We clean warehouses and car parks under contract, and we run and repair our own machines.
We want an autonomous floor scrubber robot that washes the floor and takes the water up again, 300 a year.

1. Clean a track at least 650 mm wide at up to 1.1 m/s, and leave it dry in bends as well as on straights.
2. Turn round unaided in a 2.0 m aisle and pass a 1,100 mm doorway. Working alone, it may be 1,550 mm long and 1,600 mm high at most.
3. Carry 75 L of clean water and 50 L of waste water.
4. Run at 24 V, average no more than 1,200 W and clean for 4 hours on a charge. Our chargers give 24 V, 50 A.
5. Weigh no more than 450 kg empty, for our vans' tail lifts.
6. Climb 8° ramps with 125 kg of water and an attendant aboard.
7. Let an attendant of 100 kg ride along and drive it by hand. What he stands on takes 1,000 N; what he holds takes 300 N.
8. Find its own way, and keep off people and edges. With full water and no rider it stops from full speed within 0.5 m on a wet floor. An emergency stop cuts every drive.
9. Catching a rack foot must not bend anything.
10. Parts near the floor live in wash water with detergent.
11. Fill, empty and charge unattended at a station, and by hand where there is none.
12. An attendant changes the parts that wear on the floor without tools. Our depots change batteries, pumps and motors with hand tools.
13. Price aim: 18,000 euros a machine. Tooling for the whole machine may cost 90,000 euros.

The designer's answer:

**The dry track decides the layout**

The hard need is a dry floor in bends. The usual layout drives two rear wheels, with fixed brushes ahead and a squeegee at the tail, say 1 m behind the brushes. On a 2 m radius that squeegee cuts in by 2 − √(4 − 1) = 0.27 m. To cover a 750 mm track it would have to be 750 + 2 × 270 = 1,290 mm wide, and the doorway is 1,100.

So I put the drive wheel, brushes and squeegee on one head that swivels under the nose, and let two free wheels carry the tail. The squeegee then turns with the track. Three 270 mm discs, one ahead and one at each side, overlap by 30 mm and sweep 750 mm. The blade's tips stand 464 mm out and 140 mm behind the swivel. At the tightest path, 0.8 m radius, they still reach about 80 mm past the brushes on both sides.

With the head at 90° the machine pivots about its rear axle. The farthest squeegee roller sweeps 1.28 m, and the head needs 0.50 m beside it to turn, so 1.78 m of aisle is enough.

**Weight on one wheel**

Full, with a rider, the machine weighs 400 + 125 + 100 = 625 kg. On 8° it needs 853 N for the slope and about 122 N for rolling, 975 N in all, or 107 N m on a 220 mm wheel. I choose a 24 V, 1,200 W wheel drive with 27:1 gearing and its own spring brake. It is rated at 103 N m and peaks at 200, so the ramp with a rider is a short overload of 4 %.

Grip is the tighter limit. I estimate 2,200 N on this wheel, still to be weighed, so the ramp asks for a grip of at least 0.44, and the slope also shifts weight to the tail. A siped tread gives about 0.40 on wet concrete. I therefore put the waste tank in front, where it presses on the driven wheel as it fills, with the clean tank behind it and the battery low at the tail.

A lead battery of 5.8 kWh would weigh some 165 kg at 35 Wh/kg and take the machine past 450 kg. The lithium iron phosphate one weighs 60 kg.

**The swivel and what passes through it**

At its peak the wheel pulls 200 / 0.11 = 1,818 N, 459 mm below the swivel bearing: 834 N m. Twice that over the 124 mm roller circle, with the pull and 0.44 of the wheel load added, is an equivalent load of 16.2 kN. One crossed-roller ring of 80 × 165 × 22 has a static rating of 50.9 kN. Two spaced bearings would need a longer column and a second bored seat.

The steering motor gives 16 N m, and 24 teeth on 120 make that about 75 N m after losses. Turning the tyre on the spot takes about 0.8 × 2,200 × 0.07 / 4 = 31 N m. Brushes standing still on the floor add up to 147 × 0.3 × 0.88 = 39, and the squeegee some more, which uses up the rating. The 150 N m peak covers it, and the controller raises the deck before it turns on the spot.

Endless rotation would need slip rings for the power and signal cables. I limit the head to ±135° and run hose and cables down the bore. Over 0.8 m of free length the cables twist by up to 169° a metre; the hose turns in its cuff. A steering shaft from the attendant's wheel would have to pass both tanks, so that wheel only sends a signal.

**Frame**

At 300 a year I weld the frame from laser-cut and bent S235, which needs no tools of its own. Two 10 mm spines under the 8 mm deck plate carry the swivel. They are weakest 140 mm behind it, where they are 41 mm deep and the wheel's load and peak pull make 308 + 912 N m. Alone they would see 218 MPa, close to yield; with the deck plate welded on as a flange it is about 100.

**Floor tools that give way**

The brush deck rests on the floor with its own 45 kg, 147 N a disc. That asks for about 4.4 N m of each 8 N m gearmotor. Parallel links keep the deck level over 70 mm of lift. At a ramp's foot the front brush, 440 mm ahead of the wheel, needs 62. The lifting actuator works at a flat angle and needs up to 1,400 N of its 3,000. Its eye is slotted, so the deck floats at work.

The squeegee hangs on its own links and a wire rope, which goes slack when it is down. Two knobs hold it in slots that open to the rear, so a tip that catches pulls it out at an estimated 230 N. Brushes hang on magnets and are driven by lugs; twelve thumb screws hold the blades. Thumb screws on the side skirts would catch on racks, so each skirt, with its strap glued on, has keyholes: it slides 12 mm forward and comes off over its screws' heads. A narrow neck in the rubber keeps it from slipping by itself. A star knob holds each castor. Everything structural on the deck and squeegee except the aluminium brush hubs is stainless 304, because chipped paint in wash water would soon rust mild steel.

**Tanks and skin on 90,000 euros of tooling**

Ten covers and two tanks leave 7,500 euros a tool. That rules out injection moulds for panels 900 mm long. The covers are vacuum-formed ABS, 3 mm thick, at about 3.2 kg/m²; 1.5 mm steel would weigh 11.8. The tanks are rotationally moulded HDPE.

A 500 W blower draws up to 0.18 bar. The water's highest point is 1.03 m up, a 0.10 bar column. That vacuum presses on the waste tank's front with about 3.9 kN, so it gets 8 mm walls, grooves and three cross pipes. A filter loop returns waste water to the clean tank.

**Rider, sensors and stop circuit**

The step is a folding channel of 5 mm S355. With 1,000 N on its outer edge, 305 mm from the pin, it sees about 83 MPa at the pin holes. A safety scanner and two drop sensors sit on the head, so they look where it steers; a lidar stands on the mast. The stop button, scanner and pressure bumper open one contactor. That kills all drives and closes the wheel brake. The water pumps would run on if the control supply fed them, so they have a fuse of their own behind the contactor. The solution valve loses its power with them and can stay open, and the clean tank stands above the nozzles, so water may still run through the resting pump. That valve must be one that closes by itself without power. The contactor needs a second in series, in case it welds shut.

**Assembly and service**

The frame is welded and coated first. Then come the swivel and steering, the tanks, the upper frame with the electrics, the head, the battery, the step, the rear wheels and last the covers. Side panels pull off four studs each. Four screws free the rear cover over the electrics, and four more the battery door. The rear wheels hide the ends of the step's axle, so a step repair starts with taking them off.

**Check against the brief**

1. Track: met, 750 mm. Speed: met, 1.1 m/s is 96 rpm at the wheel, and the drive gives 111. Drying in bends: met in geometry; blade wiping to be tested.
2. Aisle 1.78 m, width 962, length about 1,395, height 1,409 mm: met.
3. Water, 75 and 50 L: met by volume, to be confirmed by filling. The waste tank's level switch already trips at 48 L, so it must sit higher; the float shuts at 50.
4. 24 V and 50 A charging: met. 5,760 Wh at 1,200 W lasts 4.8 h, but that average isn't met yet. Brushes at about 435 W and the blower at 500 W leave only 265 W for the rest. Rolling at 1.1 m/s takes 113 W, the two pumps up to 72 and the 12 V loads about 80, which uses that up before losses and the squeegee's drag. At these ratings the average is missed: the blower must run throttled, at a draw still to be worked out. With every load at its rating, 127 A, the charge lasts 1.9 h.
5. Mass: 400 kg as drawn against 450, to be weighed. It isn't shown for the finished machine: the rear hub motors, their drivers and the sprung bumper must fit into the other 50 kg, and are still to be added up.
6. Ramp: clearance met. Torque met only above the drive's rating, within its peak. Grip missed in the wet, with 0.44 or more needed against about 0.40; to be tested in the dry. Both rear wheels need hub motors with spring brakes that a lever frees for pushing, still to be priced: over three wheels the ramp asks for 975 / 6,131 = 0.16, and one braked wheel may slide back. The wall under the rear cover is full, so room for their drivers and the second contactor is still to be found.
7. Rider: to be tested. The step is in order at its pins; its tread, the handle and the hand wheel are to be proof-loaded.
8. Stopping: missed. 880 N of grip on 525 kg gives 0.36 m, which leaves about 0.13 s for reaction, too little without the rear brakes. With them it is to be tested. Emergency stop: the contactor cuts traction, steering, brushes, lifts, blower and water pumps, but the need is missed as long as a single contactor can weld shut. Navigation: to be tested. Keeping off people and edges: not shown. The drop sensors reach only the computer and must also open the stop circuit, and how far ahead they and the scanner see has to be set against the stopping distance.
9. Rack feet: missed by the brush deck at full speed, otherwise to be tested. Only the squeegee breaks away; the brush deck relies on rollers and bumper. A full-speed hit with a rider brings 625 × 1.1² / 2 = 378 J onto a 10 mm pad, some 38 kN: the bumper needs sprung travel ahead of the front brush, and must also cover the pan's front corners, which stand bare beside it. Both are to be worked out.
10. Wash water: met in the deck and squeegee steel. The brush hubs are bare aluminium, which alkaline detergent attacks, and must become stainless. The head's carrier, the lifting links, the step and the rear frame are painted steel; the zinc-rich primer that they need under the paint isn't in the model yet, and chips there need touching up. Zinc-flaked pivot screws of class 12.9 would need replacing in time, and common A2-70 stainless yields at 450 MPa against their 1,100. So the pivot screws are stainless 17-4 PH, hardened to a yield of 1,170 MPa.
11. Station: to be tested. The ports face down 476 mm above the floor, and the head must turn aside to free 219 mm below them. Filling, draining and charging by hand: met.
12. Wear parts without tools: met for brushes, blades, side skirts and the squeegee's castors, missed for the tyres, which need tools. Depot repairs with hand tools: met, though the battery's four screws are undone from below.
13. Price and tooling: not costed; both must be added up from suppliers' prices before release, with the parts still missing. Laser-cut steel, formed covers and moulded tanks are the choices that serve them.

The model that follows doesn't yet have the rear hub motors with their brakes and drivers, the second contactor, the self-closing solution valve, the higher level switch, the drop sensors' link to the stop circuit, the stainless brush hubs, the zinc-rich primer, or the sprung bumper that also covers the pan's corners. All of them must be made before its release. May the depots change tyres with tools?

design.py (build123d, millimetres) builds the pieces and their assembly, and ends with product, the parts list, where each made piece names the folder of its shop programs. Its other words: bodies: what moves as one, the first standing still; joins: how the copies of a body hold; joints: a tree, each at 0 in the pose drawn; flexible: thin and springy; stops: copies that meet at the end of a range; loops: pins that close a linkage; couples: gears, screws, belts and cables; rolls: how it runs on the floor; cables: drawn only; order: each copy with the way it comes from, and how far; show: about six seconds of the product at work; along: threaded on before the wire is fixed; carries: the load of its use; yearly: how many are made in a year; spec: the ratings, loads, sizes and flows of such a product; drives: what moves each axis; tools: tool points with their payload; tolerances: datums, sizes and fits that matter, by piece. Part 1 of 6:

FILE: design.py
"""Autonomous floor scrubber: a tank body on two free rear wheels, and a driven cleaning head that swivels under its nose."""

import functools
import math

from build123d import *


# x runs forward from the swivel axis, y to the left, z up from the floor. Outlines are (x, z) or (x, z, corner radius).

# ---- Covers
SKIN, RIM_GAP, LID_SINK = 3, 0.15, 0.3  # wall of the formed covers, the room that their trimmed rims get, and the lid's allowance for its thicker crown
CHEEK_Y, CHEEK_T = 270, 3  # inner face and thickness of the frames behind the side panels
BODY_Y = CHEEK_Y + CHEEK_T + SKIN
PANEL_Y, PANEL_DEPTH, PANEL_DRAFT, PANEL_EDGE = BODY_Y + 1, 26, 8, 8
PANEL_OUTLINE = [(99, 517, 38), (5, 903, 55), (-390, 1122, 14), (-798, 1012, 14), (-669, 494, 62)]
SCOOP_DEPTH = 12  # the chevron that serves as a grip
SCOOP_CREST = [(-215, 960), (-408, 1078), (-502, 1054), (-612, 848)]
SCOOP_WIDTH = 44
VENT_SIZE, VENT_DROP, VENT_PITCH = (32, 12), 17, 38  # two slots under the chevron's crest let the cooling air out
PAD_AT, PAD_SIZE, PAD_RISE = (-19, 575), (120, 52), 5  # blank pad of the side radar, left panel only
NOSE_FLOOR, NOSE_BACK, NOSE_EDGE, NOSE_SEAM = 524, -56, 12, 3
NOSE_TIP, NOSE_BROW, NOSE_TIP_Y, NOSE_Y = (272, NOSE_FLOOR), (159, 884), 165, BODY_Y + 0.8
NOSE_CREASE = [(126, NOSE_FLOOR), (32, 915)]
ROOF_FRONT, ROOF_SLOPE, ROOF_Y = (-30, 968), 26.5, 238  # top face of lid and shoulder
EAVE_FRONT, EAVE_SLOPE = (-13, 916), 29  # plane of their rims
LID_RUN, SHOULDER_RUN, SHOULDER_TOP_Y, ROOF_EDGE = (52, 384), (388, 566), 206, 6  # up the eave
CONSOLE_FRONT, CONSOLE_SLOPE, CONSOLE_LENGTH, CONSOLE_EDGE = (-390, 1125), 15, 422, 8
CONSOLE_Y, CONSOLE_TOP_Y, CONSOLE_STRIP, CONSOLE_HEIGHT = 301, 200, 39, 109
TAIL_FOOT, TAIL_LEAN, TAIL_EDGE = (-691, 570), 14, 14  # rim of the rear cover
TAIL_X, TAIL_KNEE_Z, TAIL_CROWN, TAIL_TOP_Y = -934, 690, [(-852, 1090), (-823, 1101)], 215
TAIL_SEAM, SEAM_V = 451, (4, 1.8)  # the seam that carries the console's rim on round the rear cover: up the rim; half width and depth
SHOE_AT, SHOE_SIZE = (-728, 587), (21, 56, 1.5)  # scuff plate at the rear cover's foot
FASCIA_SIZE, FASCIA_START, FASCIA_DEPTH = (345, 290), 14, 13  # pale panel on the nose's front
FASCIA_PAD_AT = (-62, 0)
DRAFT = 3
BULKHEAD_Y, BULKHEAD_SET = 270.5, 12  # the electrics' wall stands this far ahead of the rear cover's rim
GUARD_X, GUARD_R, GUARD_RIM, GUARD_TOP, GUARD_BACK, GUARD_EDGE = 140, 292, 162, 257, -112, 16  # cover of the brush deck
GUARD_BEVEL = [(305, GUARD_TOP), (416, 169)]
GUARD_NOTCH, GUARD_NOTCH_Z, GUARD_SLOT = (43, 103), 198, (152, 152, 20)
GUARD_POST_TOP, GUARD_OFF = 214, 58  # lifted by so much, the guard slides off forward over its posts and the motors
HOOD_X, HOOD_Y, HOOD_EDGE = (70, 240), (190, 388), 14  # pale housing over each side brush's gearbox


def sin(a):
    return math.sin(math.radians(a))


def cos(a):
    return math.cos(math.radians(a))


def tan(a):
    return math.tan(math.radians(a))


def polar(r, a, about=(0, 0)):
    return about[0] + r * cos(a), about[1] + r * sin(a)


def ring(r, count, start=0, about=(0, 0)):
    return [polar(r, start + 360 * k / count, about) for k in range(count)]


def grid(dx, dy, about=(0, 0)):
    return [(about[0] + i * dx / 2, about[1] + j * dy / 2) for i in (-1, 1) for j in (-1, 1)]


def both(points):
    """The points and their mirror images across y = 0."""
    return [(x, s * y) for x, y in points for s in (1, -1)]


def sloped(at, angle):
    """A seat across the robot through (x, z); its face tips forward by the angle, and its y is the robot's."""
    return Plane((at[0], 0, at[1]), (cos(angle), 0, -sin(angle)), (sin(angle), 0, cos(angle)))


def upright(y):
    """A seat for a plate drawn in (x, z), whose thickness runs from y toward the right."""
    return Plane((0, y, 0), (1, 0, 0), (0, -1, 0))


def spot(seat, x, y, z=0):
    return seat.from_local_coords((x, y, z))


def outline(points):
    """A sketch through the points; a third number rounds that corner."""
    with BuildSketch() as sketch:
        turn = sum(a[0] * b[1] - a[1] * b[0] for a, b in zip(points, [*points[1:], points[0]]))
        Polygon(*[p[:2] for p in (points if turn > 0 else points[::-1])], align=None)
        for p in points:
            if len(p) > 2:
                fillet(sketch.vertices().sort_by_distance((p[0], p[1], 0))[0], p[2])
    return sketch.sketch


def across(a, b):
    """The facet that runs across the robot through two points (x, z)."""
    return [(a[0], 0, a[1]), (b[0], 0, b[1]), (a[0], 100, a[1])]


def pair(*points):
    """A facet through three points on the left, and its mirror image."""
    return [[(x, s * y, z) for x, y, z in map(tuple, points)] for s in (1, -1)]


def facet_body(facets, inside, radius, inset=0.0, seat=Plane.XY, open_facets=()):
    """The body that the facets enclose, moved in by inset, with its edges rounded except those on the open facets; in the seat's coordinates."""
    planes = []
    for facet in [*facets, *open_facets]:
        a, b, c = (seat.to_local_coords(Vector(p)) for p in facet)
        normal = (b - a).cross(c - a).normalized()
        normal *= -1 if normal.dot(seat.to_local_coords(Vector(inside)) - a) > 0 else 1
        planes.append(Plane(a - normal * inset * (facet in facets), z_dir=normal))
    with BuildPart() as body:
        Box(3000, 3000, 3000)
        for plane in planes:
            split(bisect_by=plane, keep=Keep.BOTTOM)
        if radius:
            fillet([e for e in body.edges() if all(abs(p.to_local_coords(e.center()).Z) > 1e-3 for p in planes[len(facets):])], radius - inset)
    return body.part


def level(seat, z):
    """The facet parallel to a seat."""
    return [spot(seat, 0, 0, z), spot(seat, 100, 0, z), spot(seat, 0, 100, z)]


def end_wall(seat, x, draft):
    """The facet that rises from a seat at x and leans toward +x by the draft."""
    return [spot(seat, x, 0), spot(seat, x, 100), spot(seat, x + 100 * tan(draft), 0, 100)]


ROOF, EAVE, CONSOLE = sloped(ROOF_FRONT, ROOF_SLOPE), sloped(EAVE_FRONT, EAVE_SLOPE), sloped(CONSOLE_FRONT, -CONSOLE_SLOPE)
TAIL = sloped(TAIL_FOOT, -90 - TAIL_LEAN)
NOSE_LEAN = math.degrees(math.atan2(NOSE_TIP[0] - NOSE_BROW[0], NOSE_BROW[1] - NOSE_TIP[1]))
FRONT = sloped(NOSE_TIP, 90 - NOSE_LEAN)
SEAM = Plane(spot(EAVE, NOSE_SEAM - LID_RUN[0], 0), (0, 1, 0), EAVE.x_dir)  # the nose ends here, just ahead of the lid
SKIRT = 8  # every cover's body runs this far past its rim
NOSE_CHEEK = [(NOSE_CREASE[0][0], BODY_Y - 8, NOSE_CREASE[0][1]), (NOSE_CREASE[1][0], BODY_Y - 4, NOSE_CREASE[1][1]), (NOSE_TIP[0], NOSE_TIP_Y, NOSE_FLOOR)]


@functools.cache
def nose_body(inset=0.0):
    facets = [across(NOSE_TIP, NOSE_BROW), across(NOSE_BROW, ROOF_FRONT), *pair((NOSE_BACK, NOSE_Y, 0), (NOSE_BACK + 100, NOSE_Y - 100 * tan(DRAFT), 0), (NOSE_BACK, NOSE_Y, 100)),
              *pair(*NOSE_CHEEK),
              *pair(spot(EAVE, 0, BODY_Y, 4), spot(EAVE, -100, BODY_Y, -2), spot(ROOF, 0, ROOF_Y))]
    ends = [across((NOSE_TIP[0], NOSE_FLOOR - 12), (NOSE_BACK, NOSE_FLOOR - 30)), level(Plane.YZ, NOSE_BACK - SKIRT)]
    return facet_body(facets, (50, 0, 700), NOSE_EDGE, inset, open_facets=ends)


@functools.cache
def lid_body(inset=0.0):
    a, b = LID_RUN
    facets = [level(ROOF, 0), end_wall(EAVE, -a, -4), end_wall(EAVE, -b, 4), *pair(spot(EAVE, -a, BODY_Y), spot(EAVE, -b, BODY_Y), spot(ROOF, 0, ROOF_Y)),
              *pair(spot(EAVE, -a, BODY_Y - 3), spot(EAVE, -b, BODY_Y - 3), spot(EAVE, -a, BODY_Y - 4, 10))]
    return facet_body(facets, spot(EAVE, -200, 0, 5), ROOF_EDGE, inset, EAVE, [level(EAVE, -SKIRT)])


@functools.cache
def shoulder_body(inset=0.0):
    a, b = SHOULDER_RUN
    facets = [level(ROOF, 0), end_wall(EAVE, -a, -4), end_wall(EAVE, -b, 20), *pair(spot(EAVE, -a, BODY_Y), spot(EAVE, -b, SHOULDER_TOP_Y), spot(EAVE, -a, BODY_Y - 20, 20))]
    return facet_body(facets, spot(EAVE, -450, 0, 5), ROOF_EDGE, inset, EAVE, [level(EAVE, -SKIRT)])


@functools.cache
def console_body(inset=0.0):
    strip = [spot(CONSOLE, x, CONSOLE_Y - CONSOLE_STRIP * tan(3), CONSOLE_STRIP) for x in (0, -100)]
    facets = [level(CONSOLE, CONSOLE_HEIGHT), level(EAVE, -0.5), end_wall(CONSOLE, -CONSOLE_LENGTH, 3),
              *pair(*strip, spot(CONSOLE, 0, CONSOLE_Y)), *pair(*strip, spot(CONSOLE, 0, CONSOLE_TOP_Y, CONSOLE_HEIGHT))]
    return facet_body(facets, spot(CONSOLE, -250, 0, 30), CONSOLE_EDGE, inset, CONSOLE, [level(CONSOLE, -SKIRT)])


def tail_flank(side):
    """The face on which the rear cover's side lies on the bulkhead's flange."""
    return Plane(spot(TAIL, 0, side * BULKHEAD_Y, -BULKHEAD_SET), TAIL.x_dir, TAIL.y_dir * side * cos(DRAFT) + TAIL.z_dir * sin(DRAFT))


@functools.cache
def plain_tail(inset):
    side = level(tail_flank(1), SKIN)
    facets = [level(Plane.XY, TAIL_FOOT[1]), level(Plane.YZ, TAIL_X), across((TAIL_X, TAIL_KNEE_Z), TAIL_CROWN[0]), across(*TAIL_CROWN), *pair(*side),
              *pair(spot(TAIL, 490, CHEEK_Y), spot(TAIL, 547, TAIL_TOP_Y), spot(TAIL, 485, CHEEK_Y - 5, 40))]
    return facet_body(facets, spot(TAIL, 200, 0, 30), TAIL_EDGE, inset, TAIL, [level(TAIL, -SKIRT)])


@functools.cache
def rear_cover_body(inset=0.0):
    """The plain form, waisted by a shallow V at its seam."""
    w, depth = SEAM_V
    floor = depth + inset * (math.hypot(w, depth) / w - 1)
    x, seam = (floor + 1) * w / depth, TAIL_SEAM - inset / 5  # the inner V follows the back's slope
    cuts = [split(plain_tail(inset + deep), wall(seam + u), mode=Mode.PRIVATE).faces().sort_by(Axis.X)[0] for u, deep in ((-x, -1), (0, floor), (x, -1))]
    with BuildPart() as groove:
        block((seam - x, seam + x), (-300, 300), (-SKIRT, 200))
        loft(cuts, ruled=True, mode=Mode.SUBTRACT)
    with BuildPart() as body:
        add(plain_tail(inset))
        add(groove.part, mode=Mode.SUBTRACT)
    return body.part


def radar_pad(centre, size, z, inset):
    """A raised blank on a cover's face."""
    with BuildPart() as pad:
        with BuildSketch(Plane.XY.offset(z - inset)), Locations(centre):
            RectangleRounded(*(v - 2 * inset * tan(22.5) for v in size), 14 - inset * tan(22.5))
        extrude(amount=PAD_RISE, taper=45)
    return pad.part


@functools.cache
def fascia_body(inset=0.0):
    a, b, y = -FASCIA_START, -FASCIA_START - FASCIA_SIZE[0], FASCIA_SIZE[1] / 2
    facets = [level(FRONT, FASCIA_DEPTH), end_wall(FRONT, a, -30), end_wall(FRONT, b, 30), *pair(spot(FRONT, a, y), spot(FRONT, b, y), spot(FRONT, a, y - FASCIA_DEPTH * tan(30), FASCIA_DEPTH))]
    with BuildPart() as body:
        add(facet_body(facets, spot(FRONT, -200, 0, 3), ROOF_EDGE + 2, inset, FRONT, [level(FRONT, -SKIRT)]))
        add(radar_pad(FASCIA_PAD_AT, PAD_SIZE[::-1], FASCIA_DEPTH, inset))
    return body.part


def scoop_body(grow):
    """The grip's hollow: a level trough at the crest, and two wings that run out in the panel's face."""
    top, a, b, c, d = PANEL_DEPTH, *(Vector(p) for p in SCOOP_CREST)
    inward = lambda p, q: Vector(p.Y - q.Y, q.X - p.X).normalized()
    low_b, low_c = (p + (n + inward(b, c)) * (SCOOP_WIDTH / (1 + n.dot(inward(b, c)))) for p, n in ((b, inward(a, b)), (c, inward(c, d))))
    keel_b, keel_c = (p + (q - p) * 0.4 + Vector(0, 0, top - SCOOP_DEPTH) for p, q in ((b, low_b), (c, low_c)))
    up = lambda p: p + Vector(0, 0, top)
    lid, troughs = level(Plane.XY, top + 2), []
    for p, q, low, keel in ((a, b, low_b, keel_b), (d, c, low_c, keel_c)):
        mitre = [up(q), up(low), keel]
        troughs.append(facet_body([[up(p), up(q), keel], [up(p), up(low), keel]], (up(p) + up(q) + up(low) + keel) / 4, 0, -grow, open_facets=[mitre, lid]))
    ends = [[up(b), up(low_b), keel_b], [up(c), up(low_c), keel_c], lid]
    troughs.append(facet_body([[up(b), up(c), keel_b], [up(low_b), up(low_c), keel_b]], (up(b) + up(low_c) + keel_b + keel_c) / 4, 0, -grow, open_facets=ends))
    return troughs


@functools.cache
def panel_body(inset=0.0, left=False):
    """A side panel's form, drawn in (x, z) and rising outward."""
    with BuildPart() as body:
        with BuildSketch(Plane.XY.offset(-SKIRT)):
            add(outline(PANEL_OUTLINE))
            offset(amount=SKIRT * tan(PANEL_DRAFT) - inset / cos(PANEL_DRAFT))
        extrude(amount=PANEL_DEPTH + SKIRT - inset, taper=PANEL_DRAFT)
        fillet(body.faces().sort_by(Axis.Z)[-1].edges(), PANEL_EDGE - inset)
        for trough in scoop_body(inset):
            add(trough, mode=Mode.SUBTRACT)
        if left:
            add(radar_pad(PAD_AT, PAD_SIZE, PANEL_DEPTH, inset))
            mirror(about=Plane.YZ, mode=Mode.REPLACE)
    return body.part


@functools.cache
def guard_body(inset=0.0):
    (x0, z0), (x1, z1) = GUARD_BEVEL
    bevel = Plane((x0, 0, z0 - GUARD_RIM), z_dir=(z0 - z1, 0, x1 - x0))
    with BuildPart() as body:
        with BuildSketch(Plane((GUARD_X, 0, -SKIRT), (-1, 0, 0), (0, 0, 1))):
            Circle(GUARD_R + SKIRT * tan(DRAFT) - inset / cos(DRAFT))
        extrude(amount=GUARD_TOP - GUARD_RIM + SKIRT - inset, taper=DRAFT)
        fillet(body.faces().sort_by(Axis.Z)[-1].edges(), GUARD_EDGE - inset)
        split(bisect_by=bevel.offset(-inset), keep=Keep.BOTTOM)
        slope = max(body.faces().filter_by(GeomType.PLANE), key=lambda f: f.normal_at().X)
        fillet([e for e in slope.edges() if e.center().Z > 1 - SKIRT], GUARD_EDGE / 2 - inset)
    return body.part


@functools.cache
def hood_body(inset=0.0):
    """Drawn about its brush's axis, with y outward."""
    x, y, h = (HOOD_X[1] - HOOD_X[0]) / 2, HOOD_Y[1] - SIDE_BRUSH[1], GEARBOX_H + SKIN
    facets = [level(Plane.XY, h), end_wall(Plane.XY, x, -DRAFT), end_wall(Plane.XY, -x, DRAFT), [(0, y, 0), (100, y, 0), (0, y - h * tan(DRAFT), h)]]
    back = HOOD_Y[0] - SIDE_BRUSH[1] - SKIRT
    return facet_body(facets, (0, 0, 20), HOOD_EDGE, inset, open_facets=[level(Plane.XY, -SKIRT), [(0, back, h), (100, back, h), (0, back - h * tan(DRAFT), 0)]])


def shell(body, rim=0, **more):
    """A formed cover: its outer form less the inner one, cut off at the rim."""
    with BuildPart() as cover:
        add(body(0, **more))
        add(body(SKIN, **more), mode=Mode.SUBTRACT)
        split(bisect_by=Plane.XY.offset(rim), keep=Keep.TOP)
    return cover.part

# ---- Frame
DECK_Z, DECK_T = 530, 8
DECK_UNDER = DECK_Z - DECK_T
BOX_Y, BOX_T, BOX_FRONT, BOX_BACK, BOX_TOP, BOX_KNEE, BOX_TOE = 264, 6, -498, -932, 568, 150, (-662, 60)
SILL_FRONT, SILL_Z = -45, 516
SILL_SCREWS = [(x, 549) for x in (-80, -260, -440, -620)]
WHEEL_AT, WHEEL_D, WHEEL_Y, WHEEL_W, RIM_D, ARCH_R = (-798, 115), 230, 232, 58, 200, 121
HANGER_Y, HANGER_T, BACK_X, SHELF_Z = 213, 8, -880, 166  # the plates that carry the stub axles
SPINE_Y, SPINE_T = 95, 10
SPINE = [(BOX_FRONT, DECK_UNDER), (BOX_FRONT, 170), (-350, 458, 10), (-170, 458, 20), (-140, 481, 20), (120, 481, 10), (138, DECK_UNDER)]
DOOR_OPENING, DOOR_SIZE, DOOR_Z, DOOR_T = (410, 334), (440, 374), 333, 3  # battery door
DOOR_SCREWS = grid(400, 354, (0, DOOR_Z))
SOCKET_AT, SOCKET_SIZE = (-824, 429), (86, 130)
SOCKET_SCREWS = grid(70, 114, SOCKET_AT)
STEP_PIN, STEP_T, STEP_SET, STEP_RUN, STEP_FLANGE, MAT_T = (-912, 121), 5, 19, (-62, 305), 40, 4  # folding step
STEP_AXLE_D, STEP_BUSH_D, STEP_BAR = 12, 14, 20  # the step's tail bears on a square bar under the shelf
STEP_BEND, STEP_PLAY = 10, 1  # inner radius of the step's bends, and the play between each bush's flange and its hanger
STEP_Y = HANGER_Y - STEP_PLAY - 1
STEP_RANGE, STEP_BUSH_L, MAGNETS, MAGNET_SIZE = 90, 7, [(-100, 118), (100, 118)], (25, 3)  # two magnets lie in the mat and hold the step folded with about 55 N each, up to 1.5 g
AXLE_SCREWS = ring(27, 4, 45)
BEARING_6205, BEARING_Z = (25, 52, 15), (2, 29)  # 6205-2RS, sealed and greased for life; from the wheel's inner face
BATTERY_AT, BATTERY_SIZE = (-692, 0), (360, 400, 280)
BATTERY_SCREWS = both([(-825, 160), (-700, 160)])
FILTER_AT, FILTER_D, FILTER_L = (-195, 372), 140, 81  # y, z on the box's front wall
FILTER_SCREWS = ring(45, 4)[:2] + ring(45, 4)[3:]
POLE_X, POLE_Y, POLE_HOLE = -648, 60, 34  # the battery's leads pass the deck here
MAIN_PLUG_X, MAIN_PLUG_H, MAIN_PLUG_L = -835, 22, 50  # their sealed plugs stand just inside the door
LANE_Y, LANE_Z, RISER_X, LANE_SLOT = 140, 494, -80, (66, 38)  # the harness dives beside the poles, runs under the deck and rises into the nose
DECK_SLOTS, WALL_SLOTS = both([(POLE_X, LANE_Y), (RISER_X, LANE_Y)]), [(LANE_Y, LANE_Z), (-LANE_Y, LANE_Z)]
LANE_ROW = 6.5  # it lies in two rows, this far inside and outside the slots' middle
LEAD_HOLE = 20  # where one cable or hose passes an 8 mm plate
CHARGE_PORT = (SOCKET_AT[0], -116, 461)
FAN_AT, FAN_SIZE, FAN_PITCH = (-850, 0), (120, 25), 105  # in the rear cover's floor
FAN_SCREWS = grid(FAN_PITCH, FAN_PITCH, FAN_AT)
FAN_GRILLE = [(FAN_AT[0] + 15 * (i + j / 2), FAN_AT[1] + 15 * j * cos(30)) for j in range(-3, 4) for i in range(-3, 4) if abs(i + j) < 4]
LAMP_DROP = 42  # the floor projection lamp, down the tail from its crown

# ---- Upper frame
BRIDGE_T, BRIDGE_DROP, BRIDGE_RUN, POST_D, DUCT_D = 4, 14, (4, -395), 20, 25
CONSOLE_POSTS = both([(-145, 165), (-385, 110)])
STOOL_DROP, STOOL_TOP, STOOL_W = 27, -545, 300
MAST_POSTS = both([(-432, 54), (-500, 54)])
BULKHEAD_RUN, BULKHEAD_T, BULKHEAD_FLANGE = (60, 430), 4, 50
TAIL_SCREWS, TAIL_SCREW_SET = (85, 405), 32
PEGS = [(-95, 620), (-70, 880), (-700, 960), (-630, 620)]
CHEEK_WINDOW = [(-140, 590, 30), (-140, 920, 30), (-390, 1060, 30), (-670, 985, 30), (-580, 590, 30)]
NOSE_FRAME_T, NOSE_FRAME_W, NOSE_FRAME_RUN, NOSE_FRAME_FOOT = 6, 240, 335, 192
NOSE_SCREWS, NOSE_FOOT_SCREWS = both([(-125, 100), (-315, 100)]), both([(206, 80), (232, 80)])

# ---- Tanks and water
TANK_Y, TANK_EDGE, TANK_BREAK, CLEAN_WALL, WASTE_WALL = 258, 25, 11, 6, 8
WASTE_X, WASTE_DROP, WASTE_HEEL = (-105, -372), 40, 500
RIB_DEPTH, RIB_WIDTH, WASTE_RIBS, CLEAN_RIBS = 22, (48, 22), ((650, 755), (650, 755, 860)), ((700, 850), (220, 340))  # grooves across the front and the back wall, against vacuum and water
STRUTS, STRUT_WALL = [(0, 702), (-67, 808), (90, 808)], 3.7  # y, z of the pipes that hold the waste tank's front and back apart
HATCH_AT, HATCH_D = (-200, -30), 200  # on the waste tank's top
CLEAN_FRONT, CLEAN_SET, CLEAN_DROP, CLEAN_HEEL = -378, 22, 25, [(-606, DECK_Z), (-701, 700)]
EAR_Y, EAR_FRONT, EAR_TOP, EAR_FLOOR, EAR_EDGE, EAR_GAP = (112, 222), -262, 1045, (1003, 943), 15, 8  # the clean tank's filler reaches forward under the lid
FILLER_AT, FILLER_D = (-318, sum(EAR_Y) / 2), 64
OVERFLOW_AT, OVERFLOW_D, OVERFLOW_Z = (-430, -50), 25, (505, 1030)  # vents the clean tank too, and spills on the floor ahead of the battery box
WASTE_FEET, CLEAN_FEET, FOOT_D = both([(-150, 140), (-240, 140)]), both([(-425, 140), (-560, 140)]), 30
PORT_D, TANK_WASHER_T = 20, 3
BLOWER_AT, BLOWER_SCREWS, SUCTION_AT, SUCTION_D, HOSE_D = (-135, 825), ring(82, 3, 270), (0, 825), 38, 45  # y, z on the waste tank's front; the suction hose's bore and outside
RISER_D, RISER_WALL, RISER_L, RISER_SLOPE = 40, 2, 273, 43
RISER_HOLE = RISER_D + 0.2
RETURN_R, RETURN_SPAN, RETURN_DROP, RETURN_BORE, RETURN_SOCKET = 24, 58, 28, 34, 15  # both risers end in a bend that opens downward, above the 50 L level
BASKET_X, BASKET_W, BASKET_H, BALL_D, BALL_TRAVEL = (-32, 64), 70, 100, 45, 45
BALL_SEATED = RETURN_DROP + math.sqrt(BALL_D ** 2 - RETURN_BORE ** 2) / 2
BLOWER_WALL_X, BLOWER_WALL_T, BLOWER_WALL_Z, BLOWER_FLANGE, GASKET_T = -94, 4, (630, 950, 975), 40, 10  # front face; foot, shoulder and top
BLOWER_WALL_SCREWS, CLAMPS_AT, CLAMP_SCREWS = [(-120, z) for z in (670, 790, 920)], [(134, 650), (-134, 650)], [(-31, 0), (31, 0)]
BLOWER_OUTLET, EXHAUST_AT = (-52, -85, 32), (-82, -235)
WASTE_PORT = (-200, 572)  # to the three-way drain valve
DUMP_AT, DUMP_BORE, DUMP_ELBOW, DUMP_D, DUMP_CUFF_X, CUFF_D = (-195, 205), 28, (12, 24, 30), 38, 60, 44  # the dump hose leaves the waste tank's floor and lies in a clip under the left sill
DUMP_Z, DUMP_CLIP_AT, CLIP_SCREW = DECK_Z - sum(DUMP_ELBOW[:2]), (DUMP_CUFF_X + 22, DUMP_AT[1]), (0, 34)
CLEAN_OUTLET, CLEAN_INLETS, COCK_AT = (-465, 190), [(-455, FILTER_AT[0]), (-420, 214)], (-422, -214)  # in from the filter and from the dock
DECK_DRAINS = both([(-108, 195), (-375, 60), (-615, 225)])
CAN_AT, CAN_SCREWS = (185, 835), [(0, 95), (0, -95)]
WASTE_LEVEL, CLEAN_LEVEL, SENDER_L = (-130, -195), (-268, -100), 495
DECK_UNITS = {"Recycling pump": ((85, -188), (150, 80, 85)), "Spray pump": ((15, 210), (150, 80, 85)), "Solution valve": ((155, -124), (70, 40, 45)), "Dosing pump": ((140, 160), (70, 50, 60)),
              "Drain valve": ((-30, -200), (70, 40, 60)), "Nose junction box": ((2, -123), (120, 46, 57)), "Sensor junction box": ((2, 123), (120, 46, 57))}
PLUG_SIZE, PLUG_PITCH = (18, 22), 22  # sealed, keyed round plugs on the junction boxes
DOCK_PORT_AT = (165, 0)
FOOT_T, FOOT_EAR = 4, 8  # mounting foot of the bought units

# ---- Electrics on the bulkhead: place (up the wall, y) and size
WALL_UNITS = {"Computer": ((345, 135), (160, 200, 55)), "Cleaning driver": ((355, -135), (140, 200, 45)), "Traction driver": ((150, 165), (150, 130, 60)), "Steering driver": ((140, 45), (130, 80, 40)),
              "Converter": ((245, -195), (70, 90, 35)), "Contactor": ((125, -205), (90, 60, 70)), "Breaker": ((125, -125), (90, 50, 60)), "Safety relay": ((130, -50), (100, 45, 60)),
              "Fuse box": ((360, 0), (120, 60, 35))}
WALL_UNIT_HOLE = 4.5  # in their feet, for M4, ISO 273 medium
BOARD_AT, BOARD_SIZE, BOARD_T, STANDOFF_L = (243, -55), (80, 130), 1.6, 12
CHANNEL_Y = (-42, -30, -18, -6, 6, 24, 36)  # the plugs of five pumps and valves, and of two lamps
BOARD_PLUGS = {"supply": (-27, -42), "bus": (-33, -12), "inputs": (-27, 38), "outputs": (26, CHANNEL_Y[2]), "lamps": (26, sum(CHANNEL_Y[5:]) / 2)}
BOARD_HOLES = [(i * (BOARD_SIZE[0] / 2 - 5), j * (BOARD_SIZE[1] / 2 - 5)) for i in (-1, 1) for j in (-1, 0, 1)]

# ---- Lid, console and mast
HINGE_Y, HINGE_RISE, HINGE_SCREW, LID_RANGE, KNOB_AT = 150, 5, (24, 14), 90, (-84, 0)
STOP_AT, KEY_AT, TRAVEL_AT, SCREEN_AT, SCREEN_SIZE = (-322, 160), (-205, -160), (-205, 160), (-265, 0), (170, 250, 6)
HANDLE_AT, HANDLE_SPAN, HANDLE_RISE, HANDLE_FOOT = (-256, 20), 126, 62, 12
HAND_WHEEL_AT, HAND_WHEEL_LEAN, HAND_WHEEL_D, HAND_WHEEL_RIM, HAND_HUB, COLUMN_DROP, COLUMN_D = (-540, 1318), 32, 314, 30, (85, 15, 65), 80, 17
LIDAR_AT, LIDAR_TILT, LIDAR_D, LIDAR_H = (-366, 1178), 7, 100, 104
MAST_Y, MAST_WALL, MAST_RUN, MAST_FOOT, MAST_ARM = 42, 5, (-374, -545), (64, 4), (108, 120)
MAST_SLEEVE_L, MAST_GASKET_T = 5.5, 4  # the mast stands on four sleeves; foam takes up the shoulder's scatter and sheds water, and is open where it overhangs the roof's ridge
MAST_LIFT = MAST_SLEEVE_L - SKIN - RIM_GAP
MAST_FOOT_TOP = MAST_LIFT + MAST_FOOT[1]
MAST_COVER = [(-397, 1164, 3), (-397, 1180, 3), (-424, 1184, 3), (-414, 1281, 5), (-436, 1274, 5), (-498, 1232, 5), (-496, 1219, 5)]
MAST_WINDOW = [(-447, 1208, 4), (-443, 1260, 4), (-484, 1231, 2)]
MAST_COVER_SCREWS = [(-428, 1263), (-433, 1212), (-405, 1174)]
SENSOR_SCREWS, LIDAR_SCREWS, BEACON_SCREWS = ring(19, 3), both([(-20, 18)]), both([(0, 29)])
BEACON_AT, BEACON_STEM = (-4, 0), (15, 13)  # its lead leaves the stem under the mast's top
WASHER_T, SMALL_WASHER_T = 1.6, 1  # wide washers under the screws that bear on a formed cover
CAMERA_RUN, SIDE_SENSOR_AT, WINDOW_SCREWS = 92, (74, 845), [(-47, 0), (47, 0)]

# ---- Swivel
RING_BORE, RING_D, RING_H, RING_PITCH, RING_Z = 80, 165, 22, 124, 448  # bolted crossed roller bearing 80 x 165 x 22
RING_INNER, RING_OUTER = ring(48.5, 10), ring(74, 10)
HOUSING_D, HOUSING_Z, HOUSING_PILOT, HOUSING_SCREWS = 185, 465, 130, ring(78, 8, 22.5)
SPINDLE_Z, SPINDLE_BORE, SPINDLE_PILOT, GEAR_HUB_D, GEAR_PILOT, GEAR_RECESS = 430, 76, 82, 112, 84, 3
LINER_BORE, LINE_R = 72, 29.25  # the suction hose stands in the middle of the swivel's two bushes, and the other lines round it
LINER_L, LINER_FLANGE_D, LINER_FLANGE_H = 30, 79, 12  # each bush hangs by its flange, the lower one between spindle and gear hub in the bearing's bore
HOUSING_KERB = 6  # the housing's pilot stands above the deck and keeps spilt water off the bearing
HEAD_SCREWS = [polar(68, a) for a in (0, 45, 135, 180, 225, 315)]
MODULE, GEAR_TEETH, PINION_TEETH, GEAR_Z, GEAR_H, BACKLASH = 1.5, 120, 24, 541, 15, 0.12
GEAR_SCREWS, PEG_R, PEG_SIZE, SWIVEL_RANGE, SWIVEL_STOP = ring(48, 6, 30), 70, (20, 28), 135, 138
PINION_ANGLE = 24
PINIONS = [polar(MODULE * (GEAR_TEETH + PINION_TEETH) / 2, s * PINION_ANGLE) for s in (1, -1)]
PINION_Z, PINION_H, PINION_HUB, PINION_BORE, PINION_SCREW_Z = GEAR_Z - 1, GEAR_H + 2, (28, 28), 16, 22.5
MOTOR_PLATE_Z, MOTOR_PLATE_T, MOTOR_PLATE_POSTS, MOTOR_SCREWS, MOTOR_PILOT = 570, 8, both([(82, 108), (150, 78)]), ring(26, 4, 45), 40
MOTOR_BLOCK, DOWEL = (20, 96), (6, 20)  # the plate is slid to 0.2 of backlash on both pinions, screwed down, and then reamed and dowelled to its two blocks
DOWELS = [tuple((u + v) / 2 for u, v in zip(*MOTOR_PLATE_POSTS[k::2])) for k in (0, 1)]

# ---- Carrier, links and drive
CARRIER_Y, CARRIER_T, CARRIER_X, CARRIER_TOP, CARRIER_FOOT, SLAB_T = 72, 8, (-125, 90), 420, 238, 10
DRIVE_D, DRIVE_W, DRIVE_FLANGE, DRIVE_PILOT, DRIVE_SCREWS = 220, 70, (220, 130, 12), 70, grid(180, 100)
AXLE_Z = DRIVE_D / 2
LINK_L, LINK_R, LINK_T, PIN_D, BUSH_D, BUSH_L, PLAY, LINK_PLAY = 170, 15, 8, 10, 12, 9, 0.2, 0.5
DECK_LIFT, SQUEEGEE_LIFT = 70, 50  # at the foot of an 8 degree ramp the front brush needs 62
DECK_SWING, LINK_SWING = (math.degrees(math.asin(lift / 2 / LINK_L)) for lift in (DECK_LIFT, SQUEEGEE_LIFT))
LINK_Y = CARRIER_Y + CARRIER_T + LINK_PLAY + 1
UPRIGHT_Y = LINK_Y + LINK_T + LINK_PLAY + 1
DECK_PIVOTS, SQUEEGEE_PIVOTS = [(-50, 365), (-50, 319)], [(-120, 155), (-120, 110)]
DECK_PINS = [polar(LINK_L, -DECK_SWING, p) for p in DECK_PIVOTS]
SQUEEGEE_PINS = [polar(LINK_L, 180 + LINK_SWING, p) for p in SQUEEGEE_PIVOTS]
DECK_TIE, TIE_D = (130, (DECK_PINS[0][1] + DECK_PINS[1][1]) / 2), 16  # takes the actuator's offset off the bushes
RAM_Y, RAM_BASE, RAM_TIP, EYE_W, RAM_PIN_D, RAM_BOSS_D = 118, (116, 370), (-108, 311), 20, 12, 25
RAM_SINK, RAM_FLOAT = 5.5, 33  # at work the rod is drawn in and its slotted eye runs free: the deck rests with its own 45 kg, sinks by 12 and rides up through its whole lift
RAM_L = math.dist(RAM_BASE, RAM_TIP)
RAM_STROKE = math.dist((RAM_BASE[0], RAM_BASE[1] + DECK_LIFT), RAM_TIP) - RAM_L
BOOM_AT, BOOM_SLOPE, BOOM_L, BOOM_W, BOOM_T, BOOM_H = (CARRIER_X[0], 408), 18, 291, 60, 3, 45
BOOM_END, KEEPER_D, KEEPER_ANGLES = (-419, 236, 318), 6, (120, 195)  # x, foot and top of its end; two pins just over the pulley's rims keep the slack rope in its groove
PULLEY_AT, PULLEY_R, BOOM_SCREWS, WINCH_STROKE, LUG_L, LUG_T = (-280, -60), 22, [(-53, 0), (-133, 0)], 60, 50, 6
WINCH_AT, WINCH_SLACK = -31, 10  # at work the rope is paid out, and the squeegee rests on its blades and castors
BROW_Y, BROW_T, BROW_KNEE, BROW_SLOPE, BROW_RUN, BROW_Z = 55, 5, 232, 36, 102, 332  # sensor bracket
CHEEK_WAY = (180, 352)  # the sensors' cables come in here
SCANNER_AT, POD_AT, POD_SCREWS = 52, (200, 388), [(-38, 0), (38, 0)]
JUNCTION_AT, JUNCTION_SIZE, JUNCTION_EAR = (0, -132), (130, 48, 80), 18  # hangs under a tab of the carrier's top, on the right
JUNCTION_SCREWS, JUNCTION_ROWS = [(x, -33) for x in (-45, 45)], (-14, -40, -66)
PEEP_AT, PEEP_SCREWS, CARRIER_HOLES = (-96, 386), [(-114, 409), (-78, 409)], [(18, 404), (44, 404)]  # covered hole through which the swivel's lines are inspected

# ---- Brush deck
PAN_Z, PAN_T, PAN_Y = 56, 6, 385
PAN_TOP = PAN_Z + PAN_T
BRUSH_D, FRONT_BRUSH, SIDE_BRUSH, BRISTLE_H, BRUSH_H = 270, (305, 0), (155, 240), 22, 38
BRUSHES = [FRONT_BRUSH, *both([SIDE_BRUSH])]
GEARBOX_D, GEARBOX_H, BRUSH_MOTOR_D, BRUSH_MOTOR_H, BRUSH_SHAFT = 130, 75, 80, 78, 20
GEARBOX_SCREWS, HOOD_SCREWS = ring(54, 4, 45), [(-54, 0), (54, 0)]
LUG_R, POT_SIZE, KEEP_T, BRUSH_ROCK = 34, (40, 8), 3, 2  # a brush hangs on a pot magnet, is driven by three lugs, and has this much room under the hub's flange to rock on the magnet's face
BUMPER_R, BUMPER_T, BUMPER_PAD, BUMPER_Z, BUMPER_ARC = 306, 3, 10, (25, 45, 152), (56, 67)
LEDGE_R, LEDGE_ARC, LEDGE_T = 252, 74, 4
ROLLER_D, ROLLER_H = 76, 19
DECK_ROLLERS = both([polar(283, a, (GUARD_X, 0)) for a in (52, 69)])
LEDGE_POSTS = both([polar(275, a, (GUARD_X, 0)) for a in (12, 40)])
GUARD_POSTS = both([(250, 120), (55, 215)])
SKIRT_X, SKIRT_SCREWS, RUBBER_T, STRAP_T, RAIL_T = (-52, 228), [(x, 42) for x in (-30, 50, 130, 210)], 4, 2, 5
SKIRT_SLIP, SKIRT_WAY = 12, 10.5  # a skirt and its strap slide so far forward, and come off over the screws' heads through holes of this diameter
MANIFOLD_AT, MANIFOLD_Z, NOZZLES = (205, 0), 98, both([(205, 150)])
NOZZLE_WAY = (MANIFOLD_AT[0], MANIFOLD_Z + 4)
BUMPER_LEAD = (19, 120)  # angle and height of the hole for the bumper's lead
BUMPER_BOLTS = [(s * a, 132) for s in (1, -1) for a in (26, 30, 37, 41)]

# ---- Squeegee
BEAM_Z, BEAM_T, RAIL_Z, STRAP_Z = 52, 4, 24, (30, 48)
BEAM_TOP = BEAM_Z + BEAM_T
REAR_ARC, FRONT_ARC = (185, 566, 55), (275, 608, 48.5)  # centre x, radius, half angle
REAR_SCREWS, FRONT_SCREWS = (-45, -30, -10, 10, 30, 45), (-39, -26, -9, 9, 26, 39)
BLADE_SLOTS = range(-42, 43, 7)
TIP_ROLLERS, CASTORS, CASTOR_D = both([(-111, 443)]), both([(-392, 190)]), 40
BLADE_FLEX = 3  # the blades lie over by this much before the castors touch; washers on the castors' studs set it
CASTOR_Z = CASTOR_D / 2 + BLADE_FLEX
STUB_AT, STUB_H, KNOBS, YOKE_T = (-354, -58), 45, both([(-343, 128)]), 6
ROLL_X, ROLL_Z, ROLL_Y, ROLL_RANGE = -318, 84, 86, 2  # the squeegee rolls on the middle one of three pins, and the outer two run in slots
ROLL_PINS, ROCKER_X, YOKE_FOOT = [(y, ROLL_Z) for y in (0, ROLL_Y, -ROLL_Y)], ROLL_X - LINK_PLAY - 1, 68

HAND_WHEEL, LIDAR, BOOM = sloped(HAND_WHEEL_AT, -HAND_WHEEL_LEAN), sloped(LIDAR_AT, LIDAR_TILT), sloped(BOOM_AT, -BOOM_SLOPE)
BROW = sloped((BROW_KNEE, CARRIER_TOP), BROW_SLOPE)
LID_TOP, SHOULDER_TOP = ROOF.offset(-LID_SINK), ROOF.offset(-RIM_GAP)
BULKHEAD = TAIL.offset(-BULKHEAD_SET + BULKHEAD_T)
BRIDGE = CONSOLE.offset(-BRIDGE_DROP)
HINGE_X = ROOF.to_local_coords(spot(EAVE, -(LID_RUN[1] + SHOULDER_RUN[0]) / 2, 0, 20)).X
RAM = Plane((RAM_BASE[0], RAM_Y + EYE_W / 2, RAM_BASE[1]), (RAM_TIP[0] - RAM_BASE[0], 0, RAM_TIP[1] - RAM_BASE[1]), (0, 1, 0))
UP, DOWN, FORE, AFT, LEFT, RIGHT = (0, 0, 1), (0, 0, -1), (1, 0, 0), (-1, 0, 0), (0, 1, 0), (0, -1, 0)
BASE = (Align.CENTER, Align.CENTER, Align.MIN)


def flat(z):
    return Plane.XY.offset(z)


def wall(x):
    """A seat drawn in (y, z) that faces forward."""
    return Plane.YZ.offset(x)


def side_view(point):
    return point.X, point.Z


def shifted(points, about):
    return [(x + about[0], y + about[1]) for x, y in points]


def at(seat, points, z=0):
    """Places on a seat, standing along its normal."""
    return [Location(seat) * Pos(x, y, z) for x, y in points]


def under(seat, points, z=0):
    return [place * Rot(180, 0, 0) for place in at(seat, points, z)]


def outward(points, y, way=1):
    """Places at (x, z) on the left and then on the right side, standing outward (or inward, with way -1)."""
    return [Location(Plane((x, s * y, z), FORE, (0, s * way, 0))) for s in (1, -1) for x, z in points]


def sides(y, t):
    """The left and the right place of a plate drawn in (x, z) whose inner face is at y."""
    return [Location(upright(y + t)), Location(upright(-y))]


def along(origin, way):
    return Location(Plane(origin, z_dir=way))


def radial(arc, angles, r, z, way=1):
    """Places round a squeegee arc at that radius, standing away from its centre."""
    return [Location(Plane((*polar(r, 180 + a, (arc[0], 0)), z), UP, (*polar(way, 180 + a), 0))) for a in angles]


def seated(facet, x, z):
    """A seat on a side facet where it passes (x, z), with its x up the facet's first edge."""
    a, b, c = map(Vector, facet)
    normal = (b - a).cross(c - a).normalized()
    normal *= 1 if normal.Y * a.Y > 0 else -1
    return Plane((x, a.Y - (normal.X * (x - a.X) + normal.Z * (z - a.Z)) / normal.Y, z), b - a, normal)


def holes(places, d, depth=30):
    """Holes through what lies within depth of each place, either way along its axis."""
    with Locations(*places):
        Cylinder(d / 2, 2 * depth, mode=Mode.SUBTRACT)


def pierce(points, d):
    """Holes in the sketch that is being drawn."""
    with Locations(*points):
        Circle(d / 2, mode=Mode.SUBTRACT)


def boss(d, start, end, mode=Mode.ADD):
    way = Vector(end) - Vector(start)
    with Locations(Plane(start, z_dir=way)):
        Cylinder(d / 2, way.length, align=BASE, mode=mode)


def block(x, y, z, r=0, mode=Mode.ADD):
    """A box between the limits, with upright edges of radius r."""
    extrude(flat(z[0]) * outline([(i, j, r) if r else (i, j) for i, j in ((x[0], y[0]), (x[1], y[0]), (x[1], y[1]), (x[0], y[1]))]), z[1] - z[0], dir=UP, mode=mode)


def spun(profile, arc=360, mode=Mode.ADD):
    """Revolves a half section (r, z) about z."""
    revolve(Plane.XZ * outline(profile), Axis.Z, arc, mode=mode)


def bent(path, t, r):
    """The section of a bent sheet: path is one face, and the metal lies to its left; r is the inner radius."""
    ways = [(Vector(b) - Vector(a)).normalized() for a, b in zip(path, path[1:])]
    lefts = [Vector(-w.Y, w.X) for w in ways]
    near, far = [path[0]], [tuple(Vector(path[0]) + lefts[0] * t)[:2]]
    for p, u, v in zip(path[1:], lefts, lefts[1:]):
        turns_left = u.cross(v).Z > 0
        near.append((*p, r + t * turns_left))
        far.append((*tuple(Vector(p) + (u + v) * (t / (1 + u.dot(v))))[:2], r + t * (not turns_left)))
    return outline([*near, path[-1], tuple(Vector(path[-1]) + lefts[-1] * t)[:2], *far[::-1]])


def sector(r0, r1, a0, a1, centre=0):
    with BuildSketch() as band:
        with BuildLine():
            arcs = [CenterArc((centre, 0), r, a0, a1 - a0) for r in (r0, r1)]
            for end in (0, 1):
                Line(arcs[0] @ end, arcs[1] @ end)
        make_face()
    return band.sketch


def involute(teeth):
    """A spur gear's outline with a tooth on +x."""
    pitch = MODULE * teeth / 2
    base, root, tip = pitch * cos(20), pitch - 1.25 * MODULE, pitch + MODULE
    roll = lambda r: math.degrees(math.tan(a := math.acos(min(base / r, 1))) - a)
    half = lambda r: math.degrees((math.pi * MODULE / 2 - BACKLASH) / 2 / pitch) + roll(pitch) - roll(r)
    start = max(base, root)
    edges = []
    for a in (360 * k / teeth for k in range(teeth)):
        for s in (-1, 1):
            edges.append(Edge.make_three_point_arc(*[polar(r, a + s * half(r)) for r in (start, (start + tip) / 2, tip)]))
            if start > root:
                edges.append(Edge.make_line(polar(root, a + s * half(root)), polar(start, a + s * half(start))))
        edges.append(Edge.make_three_point_arc(polar(tip, a - half(tip)), polar(tip, a), polar(tip, a + half(tip))))
        edges.append(Edge.make_three_point_arc(polar(root, a + half(root)), polar(root, a + 180 / teeth), polar(root, a + 360 / teeth - half(root))))
    return Face(Wire(edges))


def vent_slots(left):
    """The two ends of each slot's middle line, on a side panel."""
    a, b = (Vector(p) for p in SCOOP_CREST[1:3])
    way = (a - b).normalized()
    middle = (a + b) / 2 + Vector(way.Y, -way.X) * VENT_DROP
    ends = [[middle + way * ((i * VENT_PITCH + j * (VENT_SIZE[0] - VENT_SIZE[1])) / 2) for j in (-1, 1)] for i in (-1, 1)]
    return [[(-p.X if left else p.X, p.Y) for p in slot] for slot in ends]


def feet(size):
    """The screw holes in a bought unit's mounting foot."""
    x, y = size[0] / 2 - FOOT_EAR, size[1] / 2 - FOOT_EAR
    return grid(2 * x, 2 * y) if size[1] > 100 else [(-x, 0), (x, 0)]


NOSE_TOP = sloped(NOSE_BROW, math.degrees(math.atan2(ROOF_FRONT[1] - NOSE_BROW[1], NOSE_BROW[0] - ROOF_FRONT[0])))
CAMERA = NOSE_TOP.shift_origin(spot(NOSE_TOP, -CAMERA_RUN, 0))
CAMERA_SCREWS = both([(0, 35)])
SIDE_SENSORS = [seated(facet, *SIDE_SENSOR_AT) for facet in pair(*NOSE_CHEEK)]
WINDOW_SCREW_PLACES = [place for seat in SIDE_SENSORS for place in at(seat, WINDOW_SCREWS)]
CHAMFER = [spot(CONSOLE, x, CONSOLE_Y - CONSOLE_STRIP * tan(DRAFT), CONSOLE_STRIP) for x in (-100, 0)] + [spot(CONSOLE, 0, CONSOLE_TOP_Y, CONSOLE_HEIGHT)]
HANDLE = seated(CHAMFER, *side_view(spot(CONSOLE, HANDLE_AT[0], 0, CONSOLE_STRIP + HANDLE_AT[1])))
HANDLE_FEET, HANDLE_LEAN = [(-HANDLE_SPAN / 2, 0), (HANDLE_SPAN / 2, 0)], HANDLE.z_dir.get_angle(CONSOLE.z_dir)
HANDLE_POST_L = (CONSOLE_STRIP + HANDLE_AT[1] + BRIDGE_DROP) / cos(HANDLE_LEAN) - SKIN
TAIL_FLOOR = flat(TAIL_FOOT[1])
LID_SCREWS, SHOULDER_SCREWS = ([(HINGE_X + s * HINGE_SCREW[0], y + j * HINGE_SCREW[1]) for y in (HINGE_Y, -HINGE_Y) for j in (-1, 1)] for s in (1, -1))
TAIL_SCREW_PLACES = [place for s in (1, -1) for place in at(tail_flank(s), [(x, -s * TAIL_SCREW_SET) for x in TAIL_SCREWS], SKIN)]
LAMP = sloped(TAIL_CROWN[0], math.degrees(math.atan2(TAIL_CROWN[0][0] - TAIL_X, TAIL_CROWN[0][1] - TAIL_KNEE_Z)) - 90)
MAST_DUCT, STOOL_DUCT = [(-478, 0)], -65
CONSOLE_DUCT = (60, 40)  # y and height of the two ways in the console's back
WASTE_FRONT, WASTE_TOP, BLOWER_WALL = wall(WASTE_X[0]), ROOF.offset(-WASTE_DROP), wall(BLOWER_WALL_X)
CLEAN_TOP = CONSOLE.offset(-CLEAN_DROP)
BLOWER_WALL_HOLES = shifted(BLOWER_SCREWS, BLOWER_AT) + shifted(CAN_SCREWS, CAN_AT)
CLAMP_HOLES = [p for centre in CLAMPS_AT for p in shifted(CLAMP_SCREWS, centre)]
WASTE_FITTINGS = at(WASTE_FRONT, [WASTE_PORT])
RISERS = [Pos(WASTE_X[0], *port) * Rot(0, RISER_SLOPE - 90, 0) for port in (BLOWER_AT, SUCTION_AT)]
RETURNS = [Pos((riser * Pos(0, 0, RISER_L + RETURN_R)).position) for riser in RISERS]
CLEAN_PORTS = [CLEAN_OUTLET, *CLEAN_INLETS, COCK_AT]
LEVEL_SWITCH_AT, LEVEL_SENDER_AT = at(WASTE_TOP, [WASTE_LEVEL]), at(CLEAN_TOP, [CLEAN_LEVEL])
DECK_UNIT_SCREWS = [p for centre, size in DECK_UNITS.values() for p in shifted(feet(size), centre)]
WALL_UNIT_SCREWS = [p for centre, size in WALL_UNITS.values() for p in shifted(feet(size), centre)]
DOCK_PORT_SCREWS = shifted(both([(0, 26)]), DOCK_PORT_AT)
BOLT_PLACES = [along((*polar(BUMPER_R, a), z), (*polar(1, a), 0)) for a, z in BUMPER_BOLTS]  # about the bumper's centre
PULLEY = spot(BOOM, PULLEY_AT[0], 0, PULLEY_AT[1])


def within(seat, places):
    """The places in a seat's coordinates."""
    return [Location(seat).inverse() * place for place in places]


# ================================================================ Covers and tanks


def make_side_panel(left=False):
    with BuildPart() as panel:
        add(shell(panel_body, left=left))
        with BuildSketch():
            for a, b in vent_slots(left):
                SlotCenterPoint((Vector(a) + Vector(b)) / 2, b, VENT_SIZE[1])
        extrude(amount=PANEL_DEPTH, mode=Mode.SUBTRACT)
    return panel.part


def make_nose():
    with BuildPart() as nose:
        add(nose_body())
        add(nose_body(SKIN), mode=Mode.SUBTRACT)
        split(bisect_by=flat(NOSE_FLOOR))
        split(bisect_by=wall(NOSE_BACK))
        split(bisect_by=SEAM)
        holes(at(FRONT, NOSE_SCREWS), 7, 8)
        holes(at(CAMERA, CAMERA_SCREWS), 5.5, 8)
        holes([Location(seat) for seat in (CAMERA, *SIDE_SENSORS)], 12, 8)
        holes(WINDOW_SCREW_PLACES, 4.5, 8)
    return nose.part


def make_fascia():
    with BuildPart() as fascia:
        add(shell(fascia_body, RIM_GAP))
        holes(at(Plane.XY, NOSE_SCREWS), 7)
    return fascia.part


def make_lid():
    with BuildPart() as lid:
        add(shell(lid_body))
        holes(within(EAVE, at(ROOF, LID_SCREWS)), 5.5, 6)
        holes(within(EAVE, at(ROOF, [KNOB_AT])), 6.6, 6)
    return lid.part


def make_shoulder():
    with BuildPart() as shoulder:
        add(shell(shoulder_body))
        holes(within(EAVE, at(ROOF, SHOULDER_SCREWS)), 5.5, 6)
        holes(within(EAVE, at(ROOF, MAST_POSTS)), 10.5, 6)
        holes(within(EAVE, at(ROOF, MAST_DUCT)), DUCT_D, 6)
    return shoulder.part

def make_console():
    with BuildPart() as console:
        add(shell(console_body))
        top = flat(CONSOLE_HEIGHT)
        holes(at(top, CONSOLE_POSTS), 8, 6)
        holes(at(top, [STOP_AT, KEY_AT, TRAVEL_AT, SCREEN_AT]), 22.3, 6)  # 22 mm panel devices, IEC 60947-5-1
        holes(within(CONSOLE, at(ROOF, MAST_POSTS + MAST_DUCT, -18)), 25, 10)
        holes(within(CONSOLE, at(HANDLE, HANDLE_FEET)), 8, 6)
        holes(at(wall(-CONSOLE_LENGTH), [(s * CONSOLE_DUCT[0], CONSOLE_DUCT[1]) for s in (1, -1)]), 25, 8)
    return console.part


def make_rear_cover():
    with BuildPart() as cover:
        add(shell(rear_cover_body))
        holes(within(TAIL, TAIL_SCREW_PLACES), 5.5, 6)
        holes(within(TAIL, at(TAIL_FLOOR, FAN_GRILLE)), 11, 6)
        holes(within(TAIL, at(TAIL_FLOOR, FAN_SCREWS)), 4.5, 6)
        holes(within(TAIL, at(LAMP, [(-LAMP_DROP, 0)])), 22.3, 6)
    return cover.part


def make_tail_shoe():
    with BuildPart() as shoe:
        with BuildSketch():
            RectangleRounded(*SHOE_SIZE[:2], 2)
        extrude(amount=SHOE_SIZE[2])
    return shoe.part


def guard_notch(side):
    """What is trimmed from the deck guard's rim over the rollers and the side motor."""
    a, b = sorted(side * v for v in GUARD_NOTCH)
    return sector(GUARD_R - 14, GUARD_R + 8, a, b, GUARD_X)


def make_deck_guard():
    x, y, r = GUARD_SLOT
    with BuildPart() as guard:
        add(shell(guard_body))
        block((GUARD_BACK - 2 * r, x), (-y, y), (0, 200), r, Mode.SUBTRACT)
        for side in (1, -1):
            extrude(guard_notch(side), GUARD_NOTCH_Z - GUARD_RIM, dir=UP, mode=Mode.SUBTRACT)
        holes(at(flat(GUARD_TOP - GUARD_RIM), GUARD_POSTS), 8, 6)
    return guard.part


def make_brush_hood():
    with BuildPart() as hood:
        add(shell(hood_body, RIM_GAP))
        split(bisect_by=upright(HOOD_Y[0] - SIDE_BRUSH[1]), keep=Keep.BOTTOM)
        holes(at(flat(GEARBOX_H), [(0, 0)]), BRUSH_MOTOR_D + 2, 6)
        holes(at(flat(GEARBOX_H), HOOD_SCREWS), 7, 6)
    return hood.part


def tank_sides():
    return [level(Plane.XY, DECK_Z), *pair((0, TANK_Y, 0), (100, TANK_Y, 0), (0, TANK_Y, 100))]


def ribs(face, heights, inset, seat=Plane.XY):
    """Cuts grooves across a wall; the face's x runs up the wall and its z out of the tank."""
    (mouth, floor), slope = RIB_WIDTH, math.degrees(math.atan2(RIB_DEPTH, (RIB_WIDTH[0] - RIB_WIDTH[1]) / 2))
    grow, outer, inner = inset * tan(slope / 2), 14 - inset, 8 + inset
    half = [(mouth / 2 + 20, 2), (mouth / 2 + 20, 0.5 - inset), (mouth / 2 + grow, 0.5 - inset, outer), (floor / 2 + grow, 0.5 - RIB_DEPTH - inset, inner)]
    section = outline([(s * p[0], *p[1:]) for s in (1, -1) for p in half[::s]])
    for height in heights:
        place = Location(seat).inverse() * Location(face) * Pos(height, 0) * Rot(90, 0, 0)
        extrude(place * section, TANK_Y + 10, both=True, mode=Mode.SUBTRACT)
        fillet(edges(Select.NEW), TANK_BREAK - inset)


def wall_face(x, way):
    return Plane((x, 0, 0), UP, way)
